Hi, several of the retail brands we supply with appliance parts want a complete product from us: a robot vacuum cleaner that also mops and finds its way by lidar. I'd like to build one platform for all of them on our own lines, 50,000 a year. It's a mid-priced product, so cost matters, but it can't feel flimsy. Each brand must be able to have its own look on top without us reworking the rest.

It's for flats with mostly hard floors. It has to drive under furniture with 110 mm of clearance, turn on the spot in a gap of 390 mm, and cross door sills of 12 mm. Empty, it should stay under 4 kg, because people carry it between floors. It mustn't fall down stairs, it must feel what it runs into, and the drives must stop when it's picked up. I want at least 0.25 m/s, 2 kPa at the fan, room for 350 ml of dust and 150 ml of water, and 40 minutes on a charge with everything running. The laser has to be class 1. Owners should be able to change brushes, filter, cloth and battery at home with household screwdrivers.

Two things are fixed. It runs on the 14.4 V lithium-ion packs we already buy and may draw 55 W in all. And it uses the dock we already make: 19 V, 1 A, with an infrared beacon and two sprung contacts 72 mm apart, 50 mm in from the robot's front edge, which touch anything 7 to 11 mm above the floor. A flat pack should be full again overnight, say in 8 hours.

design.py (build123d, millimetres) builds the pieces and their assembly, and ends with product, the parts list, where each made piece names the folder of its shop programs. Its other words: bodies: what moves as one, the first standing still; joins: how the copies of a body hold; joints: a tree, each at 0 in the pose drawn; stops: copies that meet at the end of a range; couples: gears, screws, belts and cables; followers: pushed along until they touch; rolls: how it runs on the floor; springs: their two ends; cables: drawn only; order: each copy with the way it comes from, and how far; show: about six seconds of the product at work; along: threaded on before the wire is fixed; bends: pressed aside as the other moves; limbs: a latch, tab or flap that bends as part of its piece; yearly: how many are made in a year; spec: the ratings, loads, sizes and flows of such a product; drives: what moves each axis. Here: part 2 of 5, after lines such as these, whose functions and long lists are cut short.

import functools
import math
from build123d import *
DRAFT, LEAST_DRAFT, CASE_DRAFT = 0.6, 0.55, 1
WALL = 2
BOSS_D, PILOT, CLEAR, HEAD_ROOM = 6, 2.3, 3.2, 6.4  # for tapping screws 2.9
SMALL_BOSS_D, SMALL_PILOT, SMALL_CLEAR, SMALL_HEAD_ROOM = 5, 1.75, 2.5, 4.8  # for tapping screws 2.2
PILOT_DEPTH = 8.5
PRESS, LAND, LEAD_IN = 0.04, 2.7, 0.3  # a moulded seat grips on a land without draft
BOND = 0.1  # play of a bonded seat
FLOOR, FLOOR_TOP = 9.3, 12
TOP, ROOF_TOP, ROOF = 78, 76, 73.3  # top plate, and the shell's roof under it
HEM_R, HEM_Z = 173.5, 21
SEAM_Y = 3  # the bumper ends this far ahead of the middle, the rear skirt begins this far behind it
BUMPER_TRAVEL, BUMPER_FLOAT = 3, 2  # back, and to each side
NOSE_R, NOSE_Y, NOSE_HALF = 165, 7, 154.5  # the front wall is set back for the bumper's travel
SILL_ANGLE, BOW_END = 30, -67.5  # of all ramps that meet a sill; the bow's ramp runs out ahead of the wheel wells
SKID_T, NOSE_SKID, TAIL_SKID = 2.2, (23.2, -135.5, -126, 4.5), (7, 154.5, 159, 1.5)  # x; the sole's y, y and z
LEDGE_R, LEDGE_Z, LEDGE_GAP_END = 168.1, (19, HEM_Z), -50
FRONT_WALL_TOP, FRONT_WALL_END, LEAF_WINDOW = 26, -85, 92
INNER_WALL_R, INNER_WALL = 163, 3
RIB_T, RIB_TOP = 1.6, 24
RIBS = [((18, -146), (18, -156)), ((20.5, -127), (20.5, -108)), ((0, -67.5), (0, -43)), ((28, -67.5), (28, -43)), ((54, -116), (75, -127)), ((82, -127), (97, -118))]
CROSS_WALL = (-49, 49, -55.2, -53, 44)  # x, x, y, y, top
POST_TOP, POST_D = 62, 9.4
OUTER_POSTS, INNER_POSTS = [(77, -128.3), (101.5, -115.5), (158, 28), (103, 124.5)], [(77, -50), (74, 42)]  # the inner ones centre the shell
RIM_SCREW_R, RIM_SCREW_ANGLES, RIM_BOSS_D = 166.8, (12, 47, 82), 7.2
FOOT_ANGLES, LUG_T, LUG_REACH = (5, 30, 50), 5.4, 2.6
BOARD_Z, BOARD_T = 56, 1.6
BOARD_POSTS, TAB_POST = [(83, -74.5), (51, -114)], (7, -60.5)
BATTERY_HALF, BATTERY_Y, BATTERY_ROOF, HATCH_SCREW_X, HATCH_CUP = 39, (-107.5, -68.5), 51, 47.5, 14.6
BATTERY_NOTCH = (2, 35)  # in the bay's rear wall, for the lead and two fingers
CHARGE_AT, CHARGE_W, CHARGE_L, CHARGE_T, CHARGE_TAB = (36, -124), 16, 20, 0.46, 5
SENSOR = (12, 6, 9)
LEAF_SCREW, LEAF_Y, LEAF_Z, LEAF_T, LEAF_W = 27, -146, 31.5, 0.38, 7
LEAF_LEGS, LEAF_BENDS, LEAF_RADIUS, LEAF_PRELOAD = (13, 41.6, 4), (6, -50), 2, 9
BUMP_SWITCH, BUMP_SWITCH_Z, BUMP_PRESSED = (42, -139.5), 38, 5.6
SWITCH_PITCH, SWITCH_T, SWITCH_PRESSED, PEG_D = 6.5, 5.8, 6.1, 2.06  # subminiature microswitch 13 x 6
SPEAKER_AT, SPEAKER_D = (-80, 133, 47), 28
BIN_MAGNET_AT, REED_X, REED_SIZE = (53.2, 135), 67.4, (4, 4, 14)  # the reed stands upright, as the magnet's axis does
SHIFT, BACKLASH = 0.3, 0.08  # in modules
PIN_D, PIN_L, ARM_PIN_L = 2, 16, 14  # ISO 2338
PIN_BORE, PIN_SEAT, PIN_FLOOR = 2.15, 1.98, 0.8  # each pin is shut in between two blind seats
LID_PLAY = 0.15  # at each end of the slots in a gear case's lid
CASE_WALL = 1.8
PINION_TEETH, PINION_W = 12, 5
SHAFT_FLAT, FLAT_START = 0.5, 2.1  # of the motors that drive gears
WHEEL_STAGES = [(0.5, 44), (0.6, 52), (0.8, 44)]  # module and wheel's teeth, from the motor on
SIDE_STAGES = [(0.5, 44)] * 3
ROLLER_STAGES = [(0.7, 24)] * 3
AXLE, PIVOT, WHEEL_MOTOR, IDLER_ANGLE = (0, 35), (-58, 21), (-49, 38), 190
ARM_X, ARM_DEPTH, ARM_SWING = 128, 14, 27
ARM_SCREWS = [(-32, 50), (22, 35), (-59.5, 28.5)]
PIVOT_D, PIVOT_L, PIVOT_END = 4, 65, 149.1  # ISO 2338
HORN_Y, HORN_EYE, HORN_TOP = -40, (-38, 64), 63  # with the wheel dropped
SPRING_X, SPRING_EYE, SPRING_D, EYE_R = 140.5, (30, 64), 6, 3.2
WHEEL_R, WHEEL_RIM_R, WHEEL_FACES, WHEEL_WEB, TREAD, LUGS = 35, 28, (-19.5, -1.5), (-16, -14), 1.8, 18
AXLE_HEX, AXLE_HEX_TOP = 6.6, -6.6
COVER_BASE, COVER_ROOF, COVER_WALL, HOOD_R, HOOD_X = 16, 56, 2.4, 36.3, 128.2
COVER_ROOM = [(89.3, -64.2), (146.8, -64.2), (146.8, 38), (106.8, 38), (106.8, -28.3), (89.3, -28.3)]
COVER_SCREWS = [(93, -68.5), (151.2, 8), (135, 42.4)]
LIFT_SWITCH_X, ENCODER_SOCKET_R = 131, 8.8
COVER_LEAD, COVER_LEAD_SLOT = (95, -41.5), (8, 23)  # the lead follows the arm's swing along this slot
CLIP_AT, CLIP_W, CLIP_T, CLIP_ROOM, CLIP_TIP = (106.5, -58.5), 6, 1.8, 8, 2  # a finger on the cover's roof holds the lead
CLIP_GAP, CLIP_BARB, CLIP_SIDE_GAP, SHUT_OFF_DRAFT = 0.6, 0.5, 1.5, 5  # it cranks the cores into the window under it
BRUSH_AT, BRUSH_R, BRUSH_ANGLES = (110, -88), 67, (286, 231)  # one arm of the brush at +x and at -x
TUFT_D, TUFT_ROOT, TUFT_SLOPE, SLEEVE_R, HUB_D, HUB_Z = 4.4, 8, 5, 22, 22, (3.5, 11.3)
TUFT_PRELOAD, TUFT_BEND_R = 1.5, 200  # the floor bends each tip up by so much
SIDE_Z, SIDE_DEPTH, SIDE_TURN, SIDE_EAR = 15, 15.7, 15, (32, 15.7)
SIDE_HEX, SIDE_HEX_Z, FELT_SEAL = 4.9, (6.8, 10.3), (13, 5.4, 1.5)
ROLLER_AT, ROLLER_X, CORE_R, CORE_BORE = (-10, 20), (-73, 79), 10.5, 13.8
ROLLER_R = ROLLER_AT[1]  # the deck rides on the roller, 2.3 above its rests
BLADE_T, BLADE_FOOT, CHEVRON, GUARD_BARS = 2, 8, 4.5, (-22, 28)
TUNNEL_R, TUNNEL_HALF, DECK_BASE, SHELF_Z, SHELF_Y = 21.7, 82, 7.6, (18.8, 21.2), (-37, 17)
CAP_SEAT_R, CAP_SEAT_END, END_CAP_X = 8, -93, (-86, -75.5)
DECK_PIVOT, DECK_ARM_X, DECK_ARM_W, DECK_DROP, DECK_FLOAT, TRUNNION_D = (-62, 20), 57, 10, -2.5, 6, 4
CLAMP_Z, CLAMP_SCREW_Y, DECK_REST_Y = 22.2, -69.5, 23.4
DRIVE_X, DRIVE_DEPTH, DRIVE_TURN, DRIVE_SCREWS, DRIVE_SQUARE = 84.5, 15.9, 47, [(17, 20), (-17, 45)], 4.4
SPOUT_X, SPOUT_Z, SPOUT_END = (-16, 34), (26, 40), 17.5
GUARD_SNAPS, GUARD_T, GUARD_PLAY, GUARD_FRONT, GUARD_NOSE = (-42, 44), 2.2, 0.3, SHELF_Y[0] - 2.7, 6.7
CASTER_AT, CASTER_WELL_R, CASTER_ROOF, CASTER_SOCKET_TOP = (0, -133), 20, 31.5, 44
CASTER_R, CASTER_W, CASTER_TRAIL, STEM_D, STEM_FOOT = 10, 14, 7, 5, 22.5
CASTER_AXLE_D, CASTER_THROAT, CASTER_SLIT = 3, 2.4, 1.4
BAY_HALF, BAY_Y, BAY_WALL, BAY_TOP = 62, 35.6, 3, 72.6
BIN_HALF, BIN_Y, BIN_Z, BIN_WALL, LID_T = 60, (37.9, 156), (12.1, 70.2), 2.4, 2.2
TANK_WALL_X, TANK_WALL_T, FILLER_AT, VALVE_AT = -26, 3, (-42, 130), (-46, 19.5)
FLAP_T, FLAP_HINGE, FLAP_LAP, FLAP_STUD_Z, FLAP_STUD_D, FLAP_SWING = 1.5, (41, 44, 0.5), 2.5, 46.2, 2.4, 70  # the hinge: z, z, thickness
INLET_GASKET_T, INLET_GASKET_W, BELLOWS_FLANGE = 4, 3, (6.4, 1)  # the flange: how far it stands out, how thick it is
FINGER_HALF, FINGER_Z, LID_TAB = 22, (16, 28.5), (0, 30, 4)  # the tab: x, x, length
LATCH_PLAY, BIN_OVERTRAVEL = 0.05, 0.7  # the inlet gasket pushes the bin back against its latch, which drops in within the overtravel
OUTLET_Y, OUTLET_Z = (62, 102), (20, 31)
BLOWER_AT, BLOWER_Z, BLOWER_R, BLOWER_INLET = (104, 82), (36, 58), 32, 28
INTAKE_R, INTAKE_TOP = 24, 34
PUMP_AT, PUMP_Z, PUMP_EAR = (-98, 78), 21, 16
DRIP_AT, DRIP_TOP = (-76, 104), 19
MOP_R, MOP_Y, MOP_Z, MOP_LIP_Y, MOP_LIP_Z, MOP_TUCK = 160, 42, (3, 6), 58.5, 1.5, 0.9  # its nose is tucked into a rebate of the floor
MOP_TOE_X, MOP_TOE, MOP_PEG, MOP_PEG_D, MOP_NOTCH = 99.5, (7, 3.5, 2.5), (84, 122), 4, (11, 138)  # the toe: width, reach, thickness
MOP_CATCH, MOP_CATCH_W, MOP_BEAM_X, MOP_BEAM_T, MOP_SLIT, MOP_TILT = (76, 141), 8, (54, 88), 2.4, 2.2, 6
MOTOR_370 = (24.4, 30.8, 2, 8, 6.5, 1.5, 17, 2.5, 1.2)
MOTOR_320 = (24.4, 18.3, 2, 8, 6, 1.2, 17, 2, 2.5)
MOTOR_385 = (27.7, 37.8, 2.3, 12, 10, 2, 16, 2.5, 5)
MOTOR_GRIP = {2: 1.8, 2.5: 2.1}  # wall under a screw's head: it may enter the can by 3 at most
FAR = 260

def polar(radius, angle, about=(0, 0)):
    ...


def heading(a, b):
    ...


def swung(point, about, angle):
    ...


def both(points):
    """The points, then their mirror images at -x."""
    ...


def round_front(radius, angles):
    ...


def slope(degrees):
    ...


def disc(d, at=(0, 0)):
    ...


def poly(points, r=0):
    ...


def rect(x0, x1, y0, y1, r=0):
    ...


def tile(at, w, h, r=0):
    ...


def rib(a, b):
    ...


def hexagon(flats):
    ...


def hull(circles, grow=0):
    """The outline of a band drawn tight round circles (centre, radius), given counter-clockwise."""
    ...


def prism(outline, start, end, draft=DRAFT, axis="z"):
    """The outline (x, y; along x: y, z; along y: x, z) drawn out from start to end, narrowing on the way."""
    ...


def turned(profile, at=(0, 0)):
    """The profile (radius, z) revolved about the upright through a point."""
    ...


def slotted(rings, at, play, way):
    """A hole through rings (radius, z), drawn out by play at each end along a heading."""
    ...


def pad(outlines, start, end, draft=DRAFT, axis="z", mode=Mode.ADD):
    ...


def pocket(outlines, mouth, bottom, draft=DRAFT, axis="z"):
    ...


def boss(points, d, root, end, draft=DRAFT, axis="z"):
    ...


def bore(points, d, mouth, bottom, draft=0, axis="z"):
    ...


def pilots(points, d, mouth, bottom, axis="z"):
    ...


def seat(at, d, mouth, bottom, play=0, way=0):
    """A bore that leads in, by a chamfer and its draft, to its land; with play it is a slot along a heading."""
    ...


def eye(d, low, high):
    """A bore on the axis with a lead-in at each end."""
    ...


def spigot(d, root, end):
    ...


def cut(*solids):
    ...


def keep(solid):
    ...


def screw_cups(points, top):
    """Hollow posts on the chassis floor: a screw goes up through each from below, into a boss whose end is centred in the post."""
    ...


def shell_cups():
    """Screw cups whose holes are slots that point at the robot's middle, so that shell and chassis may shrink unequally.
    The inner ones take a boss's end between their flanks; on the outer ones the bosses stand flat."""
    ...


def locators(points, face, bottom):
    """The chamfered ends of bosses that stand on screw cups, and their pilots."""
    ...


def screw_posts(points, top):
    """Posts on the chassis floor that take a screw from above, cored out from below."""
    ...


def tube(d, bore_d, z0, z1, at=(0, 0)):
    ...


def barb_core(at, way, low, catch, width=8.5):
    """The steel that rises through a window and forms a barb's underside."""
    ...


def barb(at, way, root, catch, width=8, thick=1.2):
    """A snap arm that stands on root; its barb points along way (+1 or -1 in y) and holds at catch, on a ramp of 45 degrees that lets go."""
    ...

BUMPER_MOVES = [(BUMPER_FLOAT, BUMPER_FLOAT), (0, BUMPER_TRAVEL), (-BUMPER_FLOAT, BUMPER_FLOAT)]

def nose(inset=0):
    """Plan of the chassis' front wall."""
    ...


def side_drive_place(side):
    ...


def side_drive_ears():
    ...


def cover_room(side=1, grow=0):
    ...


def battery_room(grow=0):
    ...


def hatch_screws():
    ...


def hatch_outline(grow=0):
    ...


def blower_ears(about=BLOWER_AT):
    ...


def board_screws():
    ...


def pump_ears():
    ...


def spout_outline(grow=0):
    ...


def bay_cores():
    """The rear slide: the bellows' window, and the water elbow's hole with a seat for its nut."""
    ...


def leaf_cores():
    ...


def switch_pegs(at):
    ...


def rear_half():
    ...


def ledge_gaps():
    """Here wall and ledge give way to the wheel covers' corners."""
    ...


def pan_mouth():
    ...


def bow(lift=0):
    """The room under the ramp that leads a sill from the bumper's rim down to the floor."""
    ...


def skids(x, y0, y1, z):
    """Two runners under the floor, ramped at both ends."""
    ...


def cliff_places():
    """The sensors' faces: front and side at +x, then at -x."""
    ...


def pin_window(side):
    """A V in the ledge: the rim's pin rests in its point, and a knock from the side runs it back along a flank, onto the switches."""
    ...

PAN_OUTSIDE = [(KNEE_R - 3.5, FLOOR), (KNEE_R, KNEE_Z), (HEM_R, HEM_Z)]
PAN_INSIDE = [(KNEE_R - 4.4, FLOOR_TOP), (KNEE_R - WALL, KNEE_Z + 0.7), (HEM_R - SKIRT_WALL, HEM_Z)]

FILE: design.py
@functools.cache
def make_chassis():
    root = FLOOR_TOP - 1
    with BuildPart() as chassis:
        # pan: the rear half shows below the skirt, the front half stands back behind the bumper
        add(turned([(0, FLOOR), *PAN_OUTSIDE, (0, HEM_Z)]) & rear_half())
        pad(nose(), LEDGE_Z[0], FLOOR)
        left, middle, right = (disc(2 * LEDGE_R, move) for move in BUMPER_MOVES)
        pad(left & middle & right & rect(-FAR, FAR, -FAR, SEAM_Y + 1), *LEDGE_Z, 0)
        pad(nose() & rect(-FAR, FAR, -FAR, FRONT_WALL_END), LEDGE_Z[1], FRONT_WALL_TOP)
        cut(turned([(0, FLOOR_TOP), *PAN_INSIDE, (0, HEM_Z)]) & prism(rect(-FAR, FAR, SEAM_Y + WALL, FAR), HEM_Z, FLOOR))
        cut(prism(nose(WALL + 0.4), FRONT_WALL_TOP, FLOOR_TOP) - bow(FLOOR_TOP - FLOOR))
        cut(*ledge_gaps())
        # inner walls behind the bumper, its seams and the skirt, and ribs on the floor
        ring = disc(2 * INNER_WALL_R + INNER_WALL) - disc(2 * INNER_WALL_R - INNER_WALL)
        front = nose(0.15) - nose(WALL + 0.35)
        pad([front & rect(x0, x1, -FAR, FRONT_WALL_END - 0.2) for x0, x1 in ((LEAF_WINDOW, FAR), (-FAR, -LEAF_WINDOW))], FRONT_WALL_TOP, POST_TOP)
        pad([tile(at, INNER_WALL, 27) for at in both([(NOSE_HALF - 1.7, -11.5)])], root, POST_TOP - 2, LEAST_DRAFT)
        pad([ring & rect(-FAR, 0, OUTER_POSTS[2][1] + 4.2, OUTER_POSTS[3][1]), ring & rect(0, FAR, OUTER_POSTS[2][1] + 4.2, BLOWER_AT[1] - 4)], root, POST_TOP - 2, LEAST_DRAFT)
        pad(rect(*CROSS_WALL[:4]), root, CROSS_WALL[4])
        pad([rib((side * x0, y0), (side * x1, y1)) for (x0, y0), (x1, y1) in RIBS for side in (1, -1)], root, RIB_TOP)
        # six buffers take a knock from the bumper's feet; the rim's bosses run free in notches of the ledge, its two pins in closed windows
        feet = [(x + math.copysign(2.5, x), y + LUG_REACH + BUMPER_TRAVEL) for x, y in round_front(RIM_SCREW_R, FOOT_ANGLES)]
        pad([rect(x - 1.2, x + 1.2, y, y + 14) - nose(WALL) for x, y in feet], LEDGE_Z[1], FRONT_WALL_TOP - 0.5)
        *front, side = round_front(RIM_SCREW_R, RIM_SCREW_ANGLES)[:3]
        pocket([tile((x, y), RIM_BOSS_D + 6, 20) - disc(2 * NOSE_R + 0.1, (0, NOSE_Y)) for x, y in both(front)], *LEDGE_Z, 0)
        pocket([tile(at, RIM_BOSS_D + 2 * BUMPER_FLOAT + 0.8, RIM_BOSS_D + BUMPER_TRAVEL + 0.8) for at in both([(side[0], side[1] + BUMPER_TRAVEL / 2)])], *LEDGE_Z, 0)
        pocket([pin_window(1), pin_window(-1)], *LEDGE_Z, 0)
        # bin bay with its rails and stops, the outlet's notch and the bellows' window
        bay = rect(-BAY_HALF - BAY_WALL, BAY_HALF + BAY_WALL, BAY_Y - BAY_WALL, BIN_Y[1] - 2, 0) - rect(-BAY_HALF, BAY_HALF, BAY_Y, FAR)
        pad(bay, root, BAY_TOP, LEAST_DRAFT)
        pad([tile(at, 2.6, 110) for at in both([(BAY_HALF - 1, 96)])], root, FLOOR_TOP + 3)
        pad([rect(x - 1, x + 1, BAY_Y - 1, bin_front(FLOOR_TOP + 4) - BIN_OVERTRAVEL) for x in (-55, 55)], root, FLOOR_TOP + 4)
        pocket(rect(LID_TAB[0] - 1.5, LID_TAB[1] + 1.5, BAY_Y - BAY_WALL - 1, BAY_Y + 1), BAY_TOP, BIN_Z[1] - 0.6)
        cut(pan_mouth())
        pocket(rect(BAY_HALF - 1, BAY_HALF + 4, OUTLET_Y[0] - 2.5, OUTLET_Y[1] + 2.5), BAY_TOP, OUTLET_Z[0] - 1)
        cut(*bay_cores())
        # wheel wells, and posts that shut the pivot pins in
        pad([cover_room(side, COVER_WALL) & disc(2 * NOSE_R - 0.4, (0, NOSE_Y)) for side in (1, -1)], root, COVER_BASE)
        screw_cups(both(COVER_SCREWS), COVER_BASE)
        pad([tile(at, 1.4, 3) for at in both([(x, PIVOT[0] + 0.5) for x in (PIVOT_END + 1.1, PIVOT_END - PIVOT_L - 1.1)])], root, PIVOT[1] + 1.5)
        pocket([cover_room(side) for side in (1, -1)], COVER_BASE, FLOOR_TOP)
        pocket([cover_room(side, -0.1) & tile((side * (COVER_ROOM[3][0] + 30), 0), 59.6, FAR) for side in (1, -1)], FLOOR_TOP, FLOOR, 0)
        # deck: opening, saddles for the trunnions, rests and the clamps' posts
        pocket(rect(-85.8, 85.8, SHELF_Y[0] - 3.5, SHELF_Y[1] + 4.5, 2) + rect(CAP_SEAT_END - 4, 0, -25, 8, 2) + rect(0, 104.4, -25, SHELF_Y[1] + 4.5, 2), FLOOR_TOP, FLOOR, 0)
        saddles = both([(DECK_ARM_X + x, DECK_PIVOT[0]) for x in (-DECK_ARM_W / 2 - 1.6, DECK_ARM_W / 2 + 1.6)])
        pad([tile(at, 2.6, 9) for at in saddles], root, CLAMP_Z)
        pocket([tile(at, 4, TRUNNION_D + 0.3) for at in saddles], CLAMP_Z, DECK_PIVOT[1] - TRUNNION_D / 2)
        pad([tile(at, 5.6, 2) for at in both([(DECK_ARM_X + 2, DECK_REST_Y)])], root, swung((DECK_REST_Y + 1, SHELF_Z[0]), DECK_PIVOT, DECK_DROP)[1])
        screw_posts(both([(DECK_ARM_X, CLAMP_SCREW_Y)]), CLAMP_Z)
        # side drives
        boss(both([BRUSH_AT]), HUB_D + 5.5, root, SIDE_Z)
        cut(*[prism(side_outline(0.3), RIB_TOP - SIDE_Z, 0, 0).moved(side_drive_place(side)) for side in (1, -1)])
        bore(both([BRUSH_AT]), HUB_D + 2, FLOOR, SIDE_Z, DRAFT)
        screw_cups(side_drive_ears(), SIDE_Z)
        # caster well and socket
        boss([CASTER_AT], 2 * (CASTER_WELL_R + WALL), root, CASTER_ROOF + WALL)
        pad(tile((0, CASTER_AT[1] - CASTER_WELL_R - WALL), 15, 3.6), root, FRONT_WALL_TOP - 1)  # ties it to the front wall
        boss([CASTER_AT], STEM_D + 4.4, CASTER_ROOF + 1, CASTER_SOCKET_TOP)
        bore([CASTER_AT], 2 * CASTER_WELL_R, FLOOR, CASTER_ROOF, DRAFT)
        bore([CASTER_AT], STEM_D + 0.36, CASTER_ROOF, CASTER_SOCKET_TOP, LEAST_DRAFT)
        # battery bay, open below
        pad(hatch_outline(1.8), root, FLOOR_TOP + WALL, CASE_DRAFT)
        pad(battery_room(WALL), root, BATTERY_ROOF + WALL)
        boss(hatch_screws(), 13, root, HATCH_CUP + WALL)
        boss(hatch_screws(), BOSS_D, HATCH_CUP + 1, HATCH_CUP + PILOT_DEPTH + 1.5)
        pocket(battery_room(), FLOOR_TOP, BATTERY_ROOF)
        pocket(hatch_outline(), FLOOR, FLOOR_TOP, CASE_DRAFT)
        bore(hatch_screws(), 9.2, FLOOR_TOP, HATCH_CUP, CASE_DRAFT)
        pilots(hatch_screws(), PILOT, HATCH_CUP, HATCH_CUP + PILOT_DEPTH)
        pocket(rect(*BATTERY_NOTCH, BATTERY_Y[1] - 5, BATTERY_Y[1] + 4.4), BATTERY_ROOF + WALL, FLOOR_TOP + WALL)
        # posts for shell, main board, blower and pump
        shell_cups()
        pad(tile((TAB_POST[0], CROSS_WALL[2] - 1), 3, 4), root, CROSS_WALL[4])
        screw_posts(board_screws(), BOARD_Z)
        screw_posts(blower_ears(), BLOWER_Z[0])
        screw_posts(pump_ears(), PUMP_Z)
        pad((disc(2 * (INTAKE_R + 0.15 + RIB_T), BLOWER_AT) - disc(2 * (INTAKE_R + 0.15), BLOWER_AT)) & rect(BLOWER_AT[0], FAR, 0, FAR), root, FLOOR_TOP + WALL)  # locates the intake duct
        # cliff sensors, charging plates, leaf springs, bumper switches
        for place in cliff_places():
            down = place.position.Z - FLOOR
            add(prism(tile((0, 0), SENSOR[0] + 2.8, SENSOR[1] + 2.8, 1), root - FLOOR - down, LAND).moved(place))
            cut(prism(tile((0, 0), SENSOR[0] + BOND, SENSOR[1] + BOND), LAND, 0, 0).moved(place), prism(tile((0, 0), SENSOR[0] - 2, SENSOR[1] - 1.6), -down, 0).moved(place))
        pocket([tile((x, y + end * CHARGE_L / 2), CHARGE_TAB + 0.4, 1.4) for x, y in both([CHARGE_AT]) for end in (1, -1)], FLOOR, FLOOR_TOP, 0)
        lean = (LEAF_Z - root) * slope(DRAFT)
        pad([tile((x, y + 1.2), 10, 2.4 + 2 * lean) + tile((x, y + 3.2), 4.6, 6) for x, y in both([(LEAF_SCREW, LEAF_Y)])], root, LEAF_Z + LEAF_W / 2)
        pad([tile(at, 8, 2) for at in both([(LEAF_SCREW, LEAF_Y - 0.4)])], root, LEAF_Z - LEAF_W / 2 - 0.1)  # keeps the leaf from turning
        cut(*leaf_cores())
        pad([tile(at, 11, 3.2) for at in both([BUMP_SWITCH])], root, BUMP_SWITCH_Z)
        boss([peg for at in both([BUMP_SWITCH]) for peg in switch_pegs(at)], PEG_D, BUMP_SWITCH_Z, BUMP_SWITCH_Z + LAND, 0)
        # reed, speaker and drip nozzle
        pad(tile((REED_X, BIN_MAGNET_AT[1]), REED_SIZE[0] + 3, REED_SIZE[1] + 3), root, FLOOR_TOP + LAND)
        pocket(tile((REED_X, BIN_MAGNET_AT[1]), REED_SIZE[0] + BOND, REED_SIZE[1] + BOND), FLOOR_TOP + LAND, FLOOR_TOP, 0)
        x, y, z = SPEAKER_AT
        lean = (z - root) * slope(DRAFT)
        pad(rect(x - SPEAKER_D / 2 - 1.5, -BAY_HALF - 2, y - lean, y + 2.6), root, z + SPEAKER_D / 2 - 2)
        pad(tile((x, y - 1.2), 2.2, 4), root, z - SPEAKER_D / 2)
        pocket(tile((x, y + 1.2), SPEAKER_D - 5, 6), z + SPEAKER_D / 2, z - SPEAKER_D / 2 + 3)
        boss([DRIP_AT], 3.2, root, DRIP_TOP)
        bore([DRIP_AT], 1.3, FLOOR, DRIP_TOP, DRAFT)
        # for the mop: a rebate for its nose, slots for its toes and catches, and holes with a lead-in for its pegs
        tuck, (width, reach, thick) = FLOOR + MOP_TUCK + 0.1, MOP_TOE
        pocket(poly([(MOP_Y - 0.6, FLOOR), (MOP_Y - 0.5, tuck), (MOP_Y + 7.5, tuck), (MOP_Y + 12, FLOOR)]), 1 - MOP_R, MOP_R - 1, 0, "x")
        pocket([rect(x - width / 2 - 0.4, x + width / 2 + 0.4, MOP_Y - 0.2, MOP_Y + reach + thick + 0.8) for x in (MOP_TOE_X, -MOP_TOE_X)], FLOOR, FLOOR_TOP, 0)
        pocket([rect(x - MOP_CATCH_W / 2 - 0.4, x + MOP_CATCH_W / 2 + 0.4, y - MOP_BEAM_T - 1.4, y + 0.1) for x, y in both([MOP_CATCH])], FLOOR, FLOOR_TOP, 0)
        r = MOP_PEG_D / 2 + 0.1
        cut(*[turned([(0, FLOOR), (r + 1, FLOOR), (r, FLOOR + 1), (r, FLOOR_TOP), (0, FLOOR_TOP)], at) for at in both([MOP_PEG])])
        # the bow's ramp goes on in two skids beside the caster; two more under the tail keep the robot from rearing
        cut(bow())
        add(skids(*NOSE_SKID) + skids(*TAIL_SKID))
    return chassis.part


@functools.cache
def make_battery_hatch():
    with BuildPart() as hatch:
        pad(hatch_outline(-0.2), FLOOR, FLOOR_TOP, 0)
        boss(hatch_screws(), 8.8, FLOOR_TOP, HATCH_CUP)
        bore(hatch_screws(), HEAD_ROOM - 0.2, FLOOR, HATCH_CUP - WALL, DRAFT)
        bore(hatch_screws(), CLEAR, HATCH_CUP, FLOOR)
    return hatch.part


def bent_strip(legs, bends, radius, thick, width):
    """A strip that starts along +x on z = 0: straight legs with bends (up is positive) between them."""
    at, angle, lower, upper = (0, thick / 2), 0, [], []
    for leg, bend in zip(legs, (*bends, 0)):
        end = polar(leg, angle, at)
        for edges, side in ((lower, -90), (upper, 90)):
            edges.append(Edge.make_line(polar(thick / 2, angle + side, at), polar(thick / 2, angle + side, end)))
        at = end
        if bend:
            inward = math.copysign(90, bend)
            centre = polar(radius + thick / 2, angle + inward, at)
            for edges, r in zip((lower, upper) if bend > 0 else (upper, lower), (radius + thick, radius)):
                edges.append(Edge.make_three_point_arc(*(polar(r, angle - inward + bend * share, centre) for share in (0, 0.5, 1))))
            at, angle = polar(radius + thick / 2, angle - inward + bend, centre), angle + bend
    ends = [Edge.make_line(lower[k] @ t, upper[k] @ t) for k, t in ((0, 0), (-1, 1))]
    return prism(Face(Wire(lower + upper + ends)), -width / 2, width / 2, 0, "y")


LEAF_HOLE = 5


@functools.cache
def make_leaf_spring():
    with BuildPart() as leaf:
        add(bent_strip(LEAF_LEGS, LEAF_BENDS, LEAF_RADIUS, LEAF_T, LEAF_W))
        bore([(LEAF_HOLE, 0)], SMALL_CLEAR, 0, LEAF_T)
    return leaf.part


CHARGE_BEND, CHARGE_FOLD = 0.5, 2.5
CHARGE_RISE = FLOOR_TOP - FLOOR - 2 * CHARGE_BEND
CHARGE_FLAT = CHARGE_L - CHARGE_T - 2 * CHARGE_BEND
CHARGE_STRAIGHT = CHARGE_RISE + math.pi / 2 * (CHARGE_BEND + CHARGE_T / 2) + CHARGE_FOLD  # a tab before it is folded


@functools.cache
def make_charging_plate(folded=True):
    """Its two tabs pass up through the floor and are folded down on it."""
    legs, bends = ((1, CHARGE_RISE, CHARGE_FOLD), (90, 90)) if folded else ((1, CHARGE_STRAIGHT), (90,))
    with BuildPart() as plate:
        pad(tile((0, 0), CHARGE_FLAT - 1, CHARGE_W, 2), 0, CHARGE_T, 0)
        with PolarLocations(CHARGE_FLAT / 2 - 1, 2):
            add(bent_strip(legs, bends, CHARGE_BEND, CHARGE_T, CHARGE_TAB))
    return plate.part


# ================================================================ gears
def teeth(module, count):
    """Involute outline, 20 degrees, with a tooth on +x. Pinions are shifted out, wheels in."""
    shift = SHIFT if count == PINION_TEETH else -SHIFT
    pitch, alpha = module * count / 2, math.radians(20)
    base, tip, root = pitch * math.cos(alpha), pitch + module * (1 + shift), pitch - module * (1.25 - shift)

    def half(r):
        lean = math.acos(min(1, base / r))
        return math.degrees((math.pi / 2 + 2 * shift * math.tan(alpha) - BACKLASH) / count + math.tan(alpha) - alpha - math.tan(lean) + lean)

    start = base if base > root + 0.1 else root
    edges = []
    for k in range(count):
        up, down = ([polar(r, 360 * k / count + way * half(r)) for r in (start, (start + tip) / 2, tip)] for way in (-1, 1))
        foot, heel, next_foot = (polar(root, 360 * j / count + way * half(start)) for j, way in ((k, -1), (k, 1), (k + 1, -1)))
        edges += [Edge.make_three_point_arc(*up), Edge.make_line(up[2], down[2]), Edge.make_three_point_arc(*down), Edge.make_line(heel, next_foot)]
        if start > root:
            edges += [Edge.make_line(foot, up[0]), Edge.make_line(down[0], heel)]
    return Face(Wire(edges))


def centre_distance(stage):
    return stage[0] * (stage[1] + PINION_TEETH) / 2


def gear_wheel(stage, z0, z1, hub_d):
    """Teeth on a rim, with a web 2 thick between rim and hub where there is room."""
    pad(teeth(*stage), z0, z1, 0)
    rim_d, middle = stage[0] * (stage[1] - 3.1) - 3.6, (z0 + z1) / 2
    if rim_d > hub_d + 3:
        for face, web in ((z0, middle - 1), (z1, middle + 1)):
            pocket(disc(rim_d) - disc(hub_d), face, web, 0)

def mesh_angles(centres, stages, last):
    """The turn of each gear, from the motor's on, at which all teeth mesh when the last stands at last."""
    angles = [last]
    for k in (2, 1, 0):
        toward = heading(centres[k + 1], centres[k])
        angles.insert(0, toward + 180 + 180 / PINION_TEETH + (toward - angles[0]) * stages[k][1] / PINION_TEETH)
    return angles


def in_line(stages):
    return [(centre_distance(stages[0]) * k, 0) for k in (3, 2, 1, 0)]


@functools.cache
def make_pinion(module, shaft):
    with BuildPart() as pinion:
        pad(teeth(module, PINION_TEETH), 0, PINION_W, 0)
        eye(shaft - PRESS, 0, PINION_W)
        pad(disc(shaft + 0.6) & rect(shaft / 2 - SHAFT_FLAT, shaft, -shaft, shaft), 0, PINION_W, 0)
    return pinion.part


@functools.cache
def make_cluster(stage, pinion_module, wheel_w, pinion_w):
    """A wheel on z = 0 with the next stage's pinion on top."""
    with BuildPart() as gear:
        gear_wheel(stage, 0, wheel_w, pinion_module * 15 + 0.5)
        pad(teeth(pinion_module, PINION_TEETH), wheel_w, wheel_w + pinion_w, 0)
        eye(PIN_BORE, 0, wheel_w + pinion_w)
    return gear.part


def gear_case(circles, screws, depth, seats, boss_d=SMALL_BOSS_D):
    """A drafted tub round the gears, with bosses for the lid's screws and seats (centre, height) for the pins."""
    outside, inside = hull(circles, CASE_WALL), hull(circles)
    for at in screws:
        outside, inside = outside + disc(boss_d, at), inside - disc(boss_d, at)
    pad(outside, depth, 0, CASE_DRAFT)
    pocket(max(inside.faces(), key=lambda face: face.area), depth, CASE_WALL, CASE_DRAFT)
    pilots(screws, SMALL_PILOT, depth, depth - 6)
    for at, height in seats:
        boss([at], 4.4, CASE_WALL, height)
        seat(at, PIN_SEAT, height, PIN_FLOOR)


def gear_lid(circles, screws, depth, seats, boss_d=SMALL_BOSS_D, pin_length=PIN_L):
    """Of its two seats, one is round and sets the lid's place; the other, and the screws' holes, are slots along the line of the pins."""
    way = heading(seats[0][0], seats[1][0])
    outline = hull(circles, CASE_WALL)
    for at in screws:
        outline += disc(boss_d, at)
    pad(outline, depth, depth + CASE_WALL)
    cut(*[slotted([(SMALL_CLEAR / 2, z) for z in (depth, depth + CASE_WALL)], at, LID_PLAY, way) for at in screws])
    for (at, height), play in zip(seats, (0, LID_PLAY)):
        boss([at], 4.4, depth, height)
        seat(at, PIN_D + 0.02, height, PIN_FLOOR + pin_length + 0.1, play, way)


def bush_seat(at, outer, z0, z1):
    """A boss for a sintered bush that is pressed in from inside, down to a lip."""
    boss([at], outer + 3.6, 1, z0 - 1)
    boss([at], outer + 3.6, 1, z1)
    seat(at, outer - PRESS, z1, z0)
    bore([at], outer - 3, z0, z0 - 1, 5)


def motor_screws(motor, at, angle):
    return [polar(motor[6] / 2, angle + turn, at) for turn in (0, 180)]


def motor_seat(motor, at, angle, z0):
    screws, grip = motor_screws(motor, at, angle), MOTOR_GRIP[motor[7]]
    if grip > CASE_WALL:
        boss(screws, 2 * motor[7] + 0.2, z0 + CASE_WALL, z0 + grip, 0)
    bore([at], motor[4] + 0.1, z0, z0 + CASE_WALL)
    bore(screws, motor[7] + 0.3, z0, z0 + grip)


# ================================================================ wheel modules
def wheel_centres():
    first, second, third = map(centre_distance, WHEEL_STAGES)
    idler = polar(third, IDLER_ANGLE, AXLE)
    span = math.dist(WHEEL_MOTOR, idler)
    opening = math.degrees(math.acos((first ** 2 + span ** 2 - second ** 2) / (2 * first * span)))
    return [WHEEL_MOTOR, polar(first, heading(WHEEL_MOTOR, idler) - opening, WHEEL_MOTOR), idler, AXLE]


def arm_circles():
    motor, first, second, axle = wheel_centres()
    return [(PIVOT, 3.2), (first, 12.3), (second, 16.9), (axle, COVER_ROOF - AXLE[1] - CASE_WALL), (motor, 12)]


def wheel_motor_turn():
    return heading(*wheel_centres()[:2]) + 90


def horn_eye():
    return swung(HORN_EYE, PIVOT, ARM_SWING)


@functools.cache
def make_arm_case(side):
    """x, y are the robot's y, z; the wheel lies at -z."""
    if side < 0:
        return mirror(make_arm_case(1), Plane.YZ)
    motor, first, second, axle = wheel_centres()
    horn = poly([swung(p, PIVOT, ARM_SWING) for p in ((HORN_Y - 2.6, 45), (HORN_Y, 45), (HORN_Y, HORN_TOP), (HORN_Y - 2.2, HORN_TOP))])
    lug = hull([(horn_eye(), EYE_R), (swung((HORN_Y - 1.2, HORN_TOP - 2), PIVOT, ARM_SWING), 1)])
    sleeve_end = COVER_ROOM[0][0] + 0.4 - ARM_X
    with BuildPart() as case:
        gear_case(arm_circles(), ARM_SCREWS, ARM_DEPTH, [(first, 2.6), (second, 2.6)])
        bush_seat(axle, 12, -5.2, 2.8)
        boss([PIVOT], PIVOT_D + 3.8, 1, sleeve_end)
        boss([PIVOT], PIVOT_D + 3.6, 1, ARM_DEPTH)
        for mouth in (ARM_DEPTH, sleeve_end):
            bore([PIVOT], PIVOT_D + 0.65, mouth, (ARM_DEPTH + sleeve_end) / 2, LEAST_DRAFT)
        motor_seat(MOTOR_370, motor, wheel_motor_turn(), 0)
        pad(horn, ARM_DEPTH, 0)
        pad(lug, ARM_DEPTH, ARM_DEPTH - 3)
        bore([horn_eye()], 2, ARM_DEPTH, ARM_DEPTH - 3)
    return case.part


@functools.cache
def make_arm_lid(side):
    if side < 0:
        return mirror(make_arm_lid(1), Plane.YZ)
    motor, first, second, axle = wheel_centres()
    collar = COVER_ROOM[1][0] - 0.4 - ARM_X
    with BuildPart() as lid:
        gear_lid(arm_circles(), ARM_SCREWS, ARM_DEPTH, [(second, 13.4), (first, 13.4)], pin_length=ARM_PIN_L)  # the round seat takes the pin that bears more
        boss([axle], 11.2, ARM_DEPTH, 8.8)
        bore([axle], 8.1, 8.8, ARM_DEPTH + CASE_WALL, LEAST_DRAFT)
        boss([PIVOT], PIVOT_D + 3.6, ARM_DEPTH + 1, collar)
        bore([PIVOT], PIVOT_D + 0.2, ARM_DEPTH, collar)
    return lid.part


@functools.cache
def make_axle_gear():
    with BuildPart() as gear:
        gear_wheel(WHEEL_STAGES[2], 3, 8.6, 10.4)
        for end in (AXLE_HEX_TOP, ARM_DEPTH + 1.6):
            boss([(0, 0)], 7.95, 5.8, end, LEAST_DRAFT)  # journals
        pad(hexagon(AXLE_HEX), AXLE_HEX_TOP, WHEEL_WEB[1])
        bore([(0, 0)], 4.6, ARM_DEPTH + 1.6, -3.8, DRAFT)
        pilots([(0, 0)], PILOT, WHEEL_WEB[1], WHEEL_WEB[1] + PILOT_DEPTH)
    return gear.part


def wheel_rim():
    """Profile of the rim's outside, with a bead that keys the tyre."""
    (z0, z1), (w0, w1) = WHEEL_FACES, WHEEL_WEB
    return [(WHEEL_RIM_R - 0.1, z0), (WHEEL_RIM_R, w0), (WHEEL_RIM_R + 1, w0), (WHEEL_RIM_R + 1, w1), (WHEEL_RIM_R, w1), (WHEEL_RIM_R - 0.2, z1)]


@functools.cache
def make_wheel():
    (z0, z1), (w0, w1) = WHEEL_FACES, WHEEL_WEB
    inner = WHEEL_RIM_R - WALL
    with BuildPart() as wheel:
        add(turned([(0, w0), (inner - 0.1, w0), (inner, z0), *wheel_rim(), (inner, z1), (inner - 0.2, w1), (0, w1)]))
        boss([(0, 0)], 11.4, w1, AXLE_HEX_TOP - 0.1)
        with PolarLocations(0, 6):
            pad(rect(5, inner + 0.5, -0.7, 0.7), w1, w1 + 6)
            pad(rect(5, inner + 0.5, -0.7, 0.7), w0, w0 - 3)
        pad(disc(11.4) - disc(8), w0, w0 - 3)
        pocket(hexagon(AXLE_HEX + 0.1), AXLE_HEX_TOP, w1)
        bore([(0, 0)], CLEAR, w0, w1)
    return wheel.part


@functools.cache
def make_tyre():
    z0, z1 = WHEEL_FACES
    middle = (z0 + z1) / 2
    gap = poly([(WHEEL_R - TREAD, -1.8), (WHEEL_R + 1, -2.6), (WHEEL_R + 1, 2.6), (WHEEL_R - TREAD, 1.8)])
    with BuildPart() as tyre:
        add(turned([*wheel_rim(), (WHEEL_R - 1.2, z1), (WHEEL_R - 0.1, z1 - 1.2), (WHEEL_R, middle), (WHEEL_R - 0.1, z0 + 1.2), (WHEEL_R - 1.2, z0)]))
        for face, stagger in ((z0, 0), (z1, 180 / LUGS)):
            with PolarLocations(0, LUGS, stagger):
                pocket(gap, face, middle)
    return tyre.part


def cover_cores():
    """The slide that forms the pivot's two holes and the spring's eye."""
    return [prism(disc(PIVOT_D - PRESS, PIVOT), 80, FAR, 0, "x"), prism(disc(2, SPRING_EYE), SPRING_X - 3, FAR, 0, "x")]


def clip_core():
    """The steel that rises through a window in the cover's roof and forms the underside of the lead's clip, with its barb and lead-in."""
    (x, y), top = CLIP_AT, COVER_ROOF + COVER_WALL
    root, catch, under = y - CLIP_ROOM / 2, y + CLIP_ROOM / 2, top + CLIP_GAP
    lean, end = COVER_WALL * slope(SHUT_OFF_DRAFT), catch + CLIP_TIP
    half, far = CLIP_W / 2 + CLIP_SIDE_GAP + lean, end + CLIP_SIDE_GAP + lean
    side = [(root - WALL, COVER_ROOF), (far, COVER_ROOF), (far, under + CLIP_BARB), (end, under + CLIP_BARB), (catch + 0.8, under - CLIP_BARB),
            (catch + 0.2, under - CLIP_BARB), (catch, under), (root - WALL, under)]
    return prism(poly(side), x - CLIP_W, x + CLIP_W, 0, "x") & prism(rect(x - half, x + half, root - lean, far), COVER_ROOF, under + CLIP_T, SHUT_OFF_DRAFT)


def cover_body(grow):
    """The room for arm, motor and wheel; grown by the wall it is the cover's outside."""
    hood = prism(disc(2 * (HOOD_R + 0.75 * grow), AXLE), 100, 135, 0, "x") & prism(rect(COVER_ROOM[3][0] + 0.5 - grow, HOOD_X + grow, -40, 40), COVER_ROOF - 5, TOP)
    return prism(cover_room(1, grow), COVER_BASE, COVER_ROOF + grow, LEAST_DRAFT) + hood


def lift_switch_at():
    return LIFT_SWITCH_X, HORN_Y + SWITCH_PRESSED


@functools.cache
def make_wheel_cover(side):
    if side < 0:
        return mirror(make_wheel_cover(1), Plane.YZ)
    top = COVER_ROOF + COVER_WALL
    y, z = SPRING_EYE
    with BuildPart() as cover:
        add(cover_body(COVER_WALL))
        boss(COVER_SCREWS, BOSS_D + 0.4, COVER_BASE, COVER_BASE + PILOT_DEPTH + 1.5)
        cut(cover_body(0))
        locators(COVER_SCREWS, COVER_BASE, COVER_BASE + PILOT_DEPTH)
        pocket(rect(ARM_X - 0.6, ARM_X + ARM_DEPTH + 0.6, COVER_ROOM[0][1] + 0.45, HORN_Y), top, COVER_ROOF, 0)  # the horn's slot
        pocket(tile(COVER_LEAD, *COVER_LEAD_SLOT, 2), top, COVER_ROOF, 0)
        pad(tile(CLIP_AT, CLIP_W, CLIP_ROOM + 2 * CLIP_TIP), top, top + CLIP_GAP + CLIP_T, CASE_DRAFT)
        cut(clip_core())
        pad(tile((SPRING_X, y), 2.6, 2 * EYE_R), top, z + EYE_R)
        boss(switch_pegs(lift_switch_at()), PEG_D, top, top + 3, 0)
        cut(*cover_cores())
    return cover.part


# ================================================================ side brushes
def side_circles():
    motor, first, second, output = in_line(SIDE_STAGES)
    return [(output, 12.3), (motor, 12.3)]


def side_screws():
    return [(SIDE_EAR[0], SIDE_EAR[1]), (SIDE_EAR[0], -SIDE_EAR[1]), (-15.7, 0)]


def side_outline(play):
    return hull(side_circles(), CASE_WALL + play) + [disc(BOSS_D + 0.3 + 2 * play, at) for at in side_screws()]


@functools.cache
def make_side_case():
    motor, first, second, output = in_line(SIDE_STAGES)
    with BuildPart() as case:
        gear_case(side_circles(), side_screws(), SIDE_DEPTH, [(first, 7.5), (second, 3.8)], BOSS_D + 0.3)
        bush_seat(output, 10, -2, 4)
        locators(side_screws()[:2], 0, PILOT_DEPTH)
    return case.part


@functools.cache
def make_side_lid():
    motor, first, second, output = in_line(SIDE_STAGES)
    with BuildPart() as lid:
        gear_lid(side_circles(), side_screws(), SIDE_DEPTH, [(first, 15.1), (second, 11.4)], BOSS_D + 0.3)
        boss([output], 6, SIDE_DEPTH, 12)
        bore([output], 3.2, 12, SIDE_DEPTH + CASE_WALL)
        motor_seat(MOTOR_320, motor, 90, SIDE_DEPTH)
    return lid.part


@functools.cache
def make_brush_gear():
    low, high = (z - SIDE_Z for z in SIDE_HEX_Z)
    with BuildPart() as gear:
        gear_wheel(SIDE_STAGES[2], 4.2, 7.7, 8)
        boss([(0, 0)], 5.9, 4.2, high, LEAST_DRAFT)  # journal
        pad(hexagon(SIDE_HEX), high, low)
        boss([(0, 0)], 4.3, 7.7, 11.8)
        boss([(0, 0)], 3.05, 11.8, SIDE_DEPTH + 1, LEAST_DRAFT)
        pilots([(0, 0)], SMALL_PILOT, low, 7)
    return gear.part


def tuft_height(radius):
    return TUFT_D / 2 - TUFT_PRELOAD + (BRUSH_R - radius) * slope(TUFT_SLOPE)


def tuft_place():
    """A tuft's root runs along z, and its x points to the floor."""
    return Pos(TUFT_ROOT, 0, tuft_height(TUFT_ROOT)) * Rot(0, 90 + TUFT_SLOPE, 0)


@functools.cache
def make_tuft(on_floor=True):
    flat = TUFT_PRELOAD / slope(TUFT_SLOPE)
    knee = (0, BRUSH_R - TUFT_ROOT - flat)
    with BuildPart() as tuft:
        with BuildLine(Plane.XZ) as path:
            if on_floor:
                FilletPolyline((0, 0), knee, polar(flat, 90 + TUFT_SLOPE, knee), radius=TUFT_BEND_R)
            else:
                Line((0, 0), (0, BRUSH_R - TUFT_ROOT))
        with BuildSketch():
            Circle(TUFT_D / 2)
        sweep(path=path.line)
    return tuft.part


@functools.cache
def make_brush_hub():
    low, high = HUB_Z
    waist = tuft_height(HUB_D / 2)
    with BuildPart() as hub:
        add(turned([(SMALL_CLEAR / 2, SIDE_HEX_Z[0] - 1.5), (SMALL_HEAD_ROOM / 2, SIDE_HEX_Z[0] - 1.5), (SMALL_HEAD_ROOM / 2 + 0.1, low), (HUB_D / 2 - 2.5, low), (HUB_D / 2, waist),
                    (HUB_D / 2 - 0.1, high), (HUB_D / 2 - 1.6, high), (HUB_D / 2 - 1.8, low + 3.2), (HUB_D / 2 - 2.4, low + 2.5), (4.8, low + 2.5), (4.7, SIDE_HEX_Z[1]), (SMALL_CLEAR / 2, SIDE_HEX_Z[1])]))
        with PolarLocations(0, 3):
            add(prism(disc(TUFT_D + 2.2), -1.4, SLEEVE_R, 0).moved(tuft_place()))
            cut(make_tuft(False).moved(tuft_place()))
        keep(prism(disc(2 * SLEEVE_R), 0, high, 0))
        pocket(hexagon(SIDE_HEX + 0.1), SIDE_HEX_Z[1], SIDE_HEX_Z[0])
    return hub.part


@functools.cache
def make_washer(d, bore_d, thick):
    with BuildPart() as washer:
        with BuildSketch():
            Circle(d / 2)
            Circle(bore_d / 2, mode=Mode.SUBTRACT)
        extrude(amount=thick)
    return washer.part


# ================================================================ brush deck
def tunnel(radius, x0, x1, outside):
    """A vault along x over the roller's axis, on drafted walls down to the deck's base."""
    y, z = ROLLER_AT
    lean = (z - DECK_BASE) * slope(DRAFT)
    plan = rect(x0, x1, y - radius, y + radius)
    vault = prism(disc(2 * radius, ROLLER_AT), x0, x1, 0, "x") & prism(rect(x0, x1, y - radius - 1, y + radius + 1), z, z + radius + 1)
    return vault + (prism(plan, z, DECK_BASE) if outside else prism(rect(x0 - lean, x1 + lean, y - radius - lean, y + radius + lean), DECK_BASE, z))


def spout_core():
    return prism(spout_outline(), SPOUT_END + 1, ROLLER_AT[0], DRAFT, "y")


def drive_cores():
    """The slide at the driven end: the bush's hole and two pilots."""
    return [prism(disc(14, ROLLER_AT), TUNNEL_HALF - 1, FAR, 0, "x")] + [prism(disc(PILOT, at), DRIVE_X - PILOT_DEPTH, FAR, 0, "x") for at in DRIVE_SCREWS]


@functools.cache
def make_deck():
    end = TUNNEL_HALF + WALL
    pivot_y = DECK_PIVOT[0]
    arms = (DECK_ARM_X, -DECK_ARM_X)
    with BuildPart() as deck:
        add(tunnel(TUNNEL_R + WALL, -end, end, True))
        add(tunnel(CAP_SEAT_R + 0.1 + WALL, CAP_SEAT_END - WALL, 1 - end, True))
        pad([rect(-end + 1, end - 1, *SHELF_Y)] + [rect(x - DECK_ARM_W / 2, x + DECK_ARM_W / 2, pivot_y - 2, DECK_REST_Y + 2) for x in arms], *SHELF_Z, 0)
        for x in arms:
            boss([DECK_PIVOT], TRUNNION_D, x - DECK_ARM_W / 2 - 3, x + DECK_ARM_W / 2 + 3, 0, "x")
        pad(spout_outline(WALL + 0.29), ROLLER_AT[0], SPOUT_END, DRAFT, "y")
        boss(DRIVE_SCREWS, BOSS_D, DRIVE_X, DRIVE_X - PILOT_DEPTH - 1.5, 0, "x")
        y, z = DRIVE_SCREWS[1]
        pad(rect(DRIVE_X - PILOT_DEPTH - 1.6, end - 0.3, y - 3.1, y + 3.1), z - 6, z)
        cut(tunnel(TUNNEL_R, -TUNNEL_HALF, TUNNEL_HALF, False), tunnel(CAP_SEAT_R + 0.1, CAP_SEAT_END, 1 - TUNNEL_HALF, False))
        cut(spout_core(), *drive_cores())
    return deck.part


@functools.cache
def make_deck_clamp():
    half = DECK_ARM_W / 2 + 3
    with BuildPart() as clamp:
        pad(rect(-half, half, -4, DECK_PIVOT[0] + 4.5 - CLAMP_SCREW_Y, 1), 0, WALL, 0)
        pad([tile(at, 1.6, 2.6) for at in both([(half - 1.4, 1.5)])], 0, -2.5, 0)  # these stand against the saddles and keep it from turning
        bore([(0, 0)], CLEAR, 0, WALL)
    return clamp.part


def drive_place():
    return Plane((DRIVE_X, *ROLLER_AT), (0, 1, 0), (1, 0, 0)).location * Rot(0, 0, DRIVE_TURN)


def drive_mounts():
    return [swung((y - ROLLER_AT[0], z - ROLLER_AT[1]), (0, 0), -DRIVE_TURN) for y, z in DRIVE_SCREWS]


def drive_circles():
    motor, first, second, output = in_line(ROLLER_STAGES)
    rear, top = drive_mounts()
    return [(output, 9.9), (rear, 3.6), (motor, 11.6), (top, 3.6)]


DRIVE_LID_SCREWS = [(6.1, -13.9), (29, 13.6), (3, 12)]


@functools.cache
def make_drive_case():
    motor, first, second, output = in_line(ROLLER_STAGES)
    with BuildPart() as case:
        gear_case(drive_circles(), DRIVE_LID_SCREWS, DRIVE_DEPTH, [(first, 2.4), (second, 6.7)])
        bush_seat(output, 10, -1.5, 4.5)
        motor_seat(MOTOR_385, motor, 90, 0)
        bore(drive_mounts(), CLEAR, 0, CASE_WALL)
    return case.part


@functools.cache
def make_drive_lid():
    motor, first, second, output = in_line(ROLLER_STAGES)
    with BuildPart() as lid:
        gear_lid(drive_circles(), DRIVE_LID_SCREWS, DRIVE_DEPTH, [(first, 11.2), (second, 15.5)])
        boss([output], 8, DRIVE_DEPTH, 15.3)
        bore([output], 6.1, 15.3, DRIVE_DEPTH + CASE_WALL)
    return lid.part


@functools.cache
def make_roller_gear():
    with BuildPart() as gear:
        pad(teeth(*ROLLER_STAGES[2]), 11.3, 15.1, 0)
        boss([(0, 0)], 7, 11.3, 4.7, LEAST_DRAFT)  # runs against the bush
        boss([(0, 0)], 5.9, 4.7, -3, LEAST_DRAFT)  # journals
        boss([(0, 0)], 5.9, 15.1, DRIVE_DEPTH + 1.6, 0)
        pad(tile((0, 0), DRIVE_SQUARE, DRIVE_SQUARE) & disc(5.7), -3, -9)
        bore([(0, 0)], 2.6, DRIVE_DEPTH + 1.6, -2.5, DRAFT)
    return gear.part


def chevron(thick, past=0):
    """Plan of a blade: a flat V that leads the dirt to the middle."""
    x0, x1 = ROLLER_X[0] - past, ROLLER_X[1] + past
    path = [(x0, -CHEVRON), ((x0 + x1) / 2, CHEVRON), (x1, -CHEVRON)]
    return poly([(x, y - thick / 2) for x, y in path] + [(x, y + thick / 2) for x, y in path[::-1]])


def groove_cores():
    return [prism(chevron(BLADE_T + 0.1, 0.2), BLADE_FOOT, 60, 0).rotate(Axis.X, 90 * k) for k in range(4)]


def keyway(play=0):
    return hull([((0, 0), 1.3), (polar(CORE_BORE / 2, 45), 1.3)], -play)


def bore_cores():
    """One from each end; a web stays between them."""
    return [prism(disc(CORE_BORE), end, sum(ROLLER_X) / 2 + way, LEAST_DRAFT, "x") + prism(keyway(), end, end - 8.5 * way, LEAST_DRAFT, "x")
            + prism(disc(2 * CORE_R - 3), end, way * FAR, 0, "x") for end, way in zip(ROLLER_X, (-1, 1))]


@functools.cache
def make_roller_core():
    """Along x, about the roller's axis."""
    with BuildPart() as core:
        boss([(0, 0)], 2 * CORE_R, *ROLLER_X, 0, "x")
        cut(*bore_cores(), *groove_cores())
    return core.part


@functools.cache
def make_blade():
    with BuildPart() as blade:
        pad(chevron(BLADE_T), BLADE_FOOT, ROLLER_R + 1, 0)
        keep(prism(disc(2 * ROLLER_R), -FAR, FAR, 0, "x"))
        pocket([tile((x, 0), 4, 20) for x in GUARD_BARS], ROLLER_R + 1, CORE_R + 1, 0)
    return blade.part


@functools.cache
def make_roller_plug(driven):
    """Its flange, the hair guard, stands on z = 0; the spigot points down into the core."""
    with BuildPart() as plug:
        boss([(0, 0)], 24, 0, WALL)
        pad(disc(CORE_BORE - 0.06) + keyway(0.03), 0, -8, LEAST_DRAFT)
        if driven:
            pocket(tile((0, 0), DRIVE_SQUARE + 0.25, DRIVE_SQUARE + 0.25), WALL, -3.7)
            bore([(0, 0)], 9.6, -8, -5.4)
        else:
            boss([(0, 0)], 6.6, WALL, WALL + 1, 0)
            spigot(5 + PRESS, WALL + 1, WALL + 6)  # bearing 685
            bore([(0, 0)], 9.6, -8, 0, DRAFT)
            bore([(0, 0)], 2, WALL + 6, 0.9, DRAFT)
    return plug.part


@functools.cache
def make_end_cap():
    """About the roller's axis; its face toward the roller lies on z = 0."""
    length, foot = END_CAP_X[1] - END_CAP_X[0], ROLLER_AT[1] - DECK_BASE - 0.1
    with BuildPart() as cap:
        pad(disc(2 * CAP_SEAT_R) + rect(-CAP_SEAT_R, CAP_SEAT_R, -foot, 0), 0, -length)
        seat((0, 0), 11 - PRESS, 0, -5.5)  # bearing 685
        bore([(0, 0)], 9.4, -5.5, 1.8 - length, 2)
        pocket(rect(1.8 - CAP_SEAT_R, CAP_SEAT_R - 1.8, 1.8 - foot, -7.2), 0, 1.8 - length)
    return cap.part


def guard_snaps():
    """Where each snap arm stands, and the way its barb points."""
    return [((x, y - way * 0.1), way) for x in GUARD_SNAPS for y, way in zip(SHELF_Y, (1, -1))]


def guard_barb_cores():
    return [barb_core(at, way, DECK_BASE - GUARD_T, SHELF_Z[1]) for at, way in guard_snaps()]


@functools.cache
def make_brush_guard():
    low, y, front = DECK_BASE - GUARD_T, ROLLER_AT[0], GUARD_FRONT
    tip = low + GUARD_NOSE * slope(SILL_ANGLE)
    with BuildPart() as guard:
        pad(rect(-85, 85, front, SHELF_Y[1] + 2.7, 3) + rect(CAP_SEAT_END - WALL, 0, y - 10, y + 10, 2), low, FLOOR_TOP)
        pocket(poly([(front - 1, tip + 1.2), (front + 1, tip + 1.2), (y - TUNNEL_R - WALL - 0.4, DECK_BASE), (FAR, DECK_BASE), (FAR, TOP), (front - 1, TOP)]), -FAR, FAR, 0, "x")
        edges = [ROLLER_X[0] - 1, *GUARD_BARS, ROLLER_X[1] + 1]
        pocket([rect(x0 + (k > 0), x1 - (k < 2), y - 18, y + 18, 2) for k, (x0, x1) in enumerate(zip(edges, edges[1:]))], DECK_BASE, low, 0)
        # a hollow block fills the gap behind the end cap and keeps the roller on its square; two lugs stand against the deck's other end
        gap = rect(CAP_SEAT_END + GUARD_PLAY, END_CAP_X[0] - 0.2, y - 6, y + 6)
        pad(gap, DECK_BASE, DECK_BASE + 7)
        pocket(tile(tuple(gap.center())[:2], 3.3, 8.8), DECK_BASE + 7, DECK_BASE)
        pad([tile((TUNNEL_HALF - GUARD_PLAY - 1, y + way * 19.7), 2, 3) for way in (1, -1)], DECK_BASE, DECK_BASE + 3)
        add([barb(at, way, DECK_BASE, SHELF_Z[1], thick=1.5) for at, way in guard_snaps()])
        cut(*guard_barb_cores())
        pocket(poly([(front, low), (front + GUARD_NOSE, low), (front, tip)]), -FAR, FAR, 0, "x")  # the ramp for sills
    return guard.part


LIP_SECTION = [(0, 0), (6, 0), (6, -1), (1.9, -1), (0.2, -5.2), (-0.8, -5.2)]
LIP_LENGTH = 150


@functools.cache
def make_guard_lip():
    with BuildPart() as lip:
        with BuildSketch(Plane.YZ):
            Polygon(*LIP_SECTION, align=None)
        extrude(amount=LIP_LENGTH / 2, both=True)
    return lip.part


def swept_spout(rows):
    """A sleeve along y through rows of (y, distance outside the spout's bore)."""
    return Solid.make_loft([spout_outline(grow).moved(Plane.XZ.offset(-y).location).outer_wire() for y, grow in rows], True)


BELLOWS_T, BELLOWS_CUFF, FOLD_PITCH, FOLD_DEPTH = 1, 3.7, 5.3, 4
BELLOWS_FOLDS = [(SPOUT_END - BELLOWS_CUFF, 0)] + [(SPOUT_END + 0.3 + k * FOLD_PITCH / 2, FOLD_DEPTH * (k % 2)) for k in range(6)]


@functools.cache
def make_bellows():
    """Its last fold and its flange hold it in the bay's window like a grommet."""
    flange = BAY_Y + BELLOWS_FLANGE[1]
    with BuildPart() as bellows:
        add(swept_spout([(y, WALL + grow + BELLOWS_T) for y, grow in BELLOWS_FOLDS] + [(y, WALL + 4.2) for y in (BAY_Y - BAY_WALL, BAY_Y)]))
        pad(spout_outline(WALL + BELLOWS_FLANGE[0]), BAY_Y, flange, 0, "y")
        cut(swept_spout([(y, WALL + grow) for y, grow in BELLOWS_FOLDS] + [(y, WALL + 2.6) for y in (BAY_Y - BAY_WALL, flange)]))
    return bellows.part


# ================================================================ caster
def caster_axle_core():
    """Two keyholes, open below: the roller pulls out by hand with its axle."""
    y, z, half = CASTER_TRAIL, CASTER_R, CASTER_THROAT / 2
    throat = poly([(y - half, z), (y - half, z - 1.4), (y - half - 1.2, z - 4.4), (y + half + 1.2, z - 4.4), (y + half, z - 1.4), (y + half, z)])
    return prism(disc(CASTER_AXLE_D - PRESS, (y, z)) + throat, -FAR, FAR, 0, "x")


@functools.cache
def make_caster_fork():
    r, top, hem = CASTER_WELL_R - 1, 2 * CASTER_R + 3, CASTER_R + 3
    cheek = hull([((CASTER_TRAIL, CASTER_R), 3.6), ((4, top - 9), 8.4)])
    with BuildPart() as fork:
        add(turned([(0, top), (r - 2, top), (r - 0.1, top - 2), (r, hem), (r - 1.5, hem), (r - 1.6, top - 2.8), (r - 2.6, top - 1.8), (0, top - 1.8)]))
        for x, y in both([(CASTER_W / 2 + 1.6, 3.5)]):
            add(prism(tile((x, y), 2.9, 15), top - 1, hem - 7) & (prism(cheek + rect(-4.4, 12.4, top - 9, top), -20, 20, 0, "x")))
        boss([(0, 0)], STEM_D + 4, top, CASTER_ROOF - 1.5)
        bore([(0, 0)], STEM_D - PRESS, CASTER_ROOF, STEM_FOOT)
        cut(caster_axle_core())
        pocket([tile(at, 4, CASTER_SLIT) for at in both([(CASTER_W / 2 + 1.6, CASTER_TRAIL)])], CASTER_R, top - 1.8)  # lets each keyhole spring open
    return fork.part


@functools.cache
def make_caster_roller():
    half = CASTER_W / 2
    with BuildPart() as roller:
        with BuildSketch(Plane.XZ):
            with BuildLine():
                ThreePointArc((CASTER_R - 2, -half + 0.4), (CASTER_R, 0), (CASTER_R - 2, half - 0.4))
                for way in (1, -1):
                    Polyline((CASTER_R - 2, way * (half - 0.4)), (CASTER_R - 3.4, way * (half - 0.4)), (CASTER_R - 3.5, way), (3.3, way), (3.2, way * half), (1.6, way * half), (1.6, 0))
            make_face()
        revolve(axis=Axis.Z)
    return roller.part


STEM_COLLAR_D, STEM_GROOVE_D, STEM_GROOVE_W = 8, 4, 0.75  # DIN 6799, 4
STEM_PROFILE = [(0, STEM_FOOT), (STEM_D / 2 - 0.3, STEM_FOOT), (STEM_D / 2, STEM_FOOT + 0.5), (STEM_D / 2, CASTER_ROOF - 1.5), (STEM_COLLAR_D / 2, CASTER_ROOF - 1.5),
                (STEM_COLLAR_D / 2, CASTER_ROOF), (STEM_D / 2, CASTER_ROOF), (STEM_D / 2, CASTER_SOCKET_TOP + 2.2), (STEM_D / 2 - 0.3, CASTER_SOCKET_TOP + 2.7), (0, CASTER_SOCKET_TOP + 2.7)]
STEM_GROOVE_Z = CASTER_SOCKET_TOP + 0.2


@functools.cache
def make_caster_stem():
    with BuildPart() as stem:
        add(turned(STEM_PROFILE))
        cut(tube(STEM_COLLAR_D, STEM_GROOVE_D, STEM_GROOVE_Z, STEM_GROOVE_Z + STEM_GROOVE_W))
    return stem.part


# ================================================================ bin, air and water
def bin_outline(inset=0):
    y0, y1 = BIN_Y[0] + inset, BIN_Y[1] - inset
    half = BIN_HALF - inset
    return hull([((-half + 3, y0 + 3), 3), ((half - 3, y0 + 3), 3), ((half - 10 + inset, y1 - 10 + inset), 10 - inset), ((10 - inset - half, y1 - 10 + inset), 10 - inset)])


def bin_front(z):
    return BIN_Y[0] + (BIN_Z[1] - z) * slope(LEAST_DRAFT)

def tank_room(inset=0):
    return bin_outline(BIN_WALL + inset) & rect(-FAR, TANK_WALL_X - TANK_WALL_T / 2 - inset, 0, FAR)


def dust_room(inset=0):
    left, right, front, rear, wide = TANK_WALL_X + TANK_WALL_T / 2, BIN_HALF - BIN_WALL, BIN_Y[0] + BIN_WALL, BIN_Y[1] - BIN_WALL, 10 - BIN_WALL
    return hull([((left + 4, front + 4), 4), ((right - 4, front + 4), 4), ((right - wide, rear - wide), wide), ((left + 4, rear - 4), 4)], -inset)


def flap_studs():
    return [(SPOUT_X[0] + 8, FLAP_STUD_Z), (SPOUT_X[1] - 8, FLAP_STUD_Z)]


def bin_front_cores():
    holes = [spout_outline(), disc(7, VALVE_AT), *[disc(FLAP_STUD_D - 0.1, at) for at in flap_studs()]]
    return [prism(outline, BIN_Y[0] + 4, 0, 0, "y") for outline in holes]


def bin_side_core():
    return prism(rect(*OUTLET_Y, *OUTLET_Z, 2), BIN_HALF - 4, FAR, 0, "x")
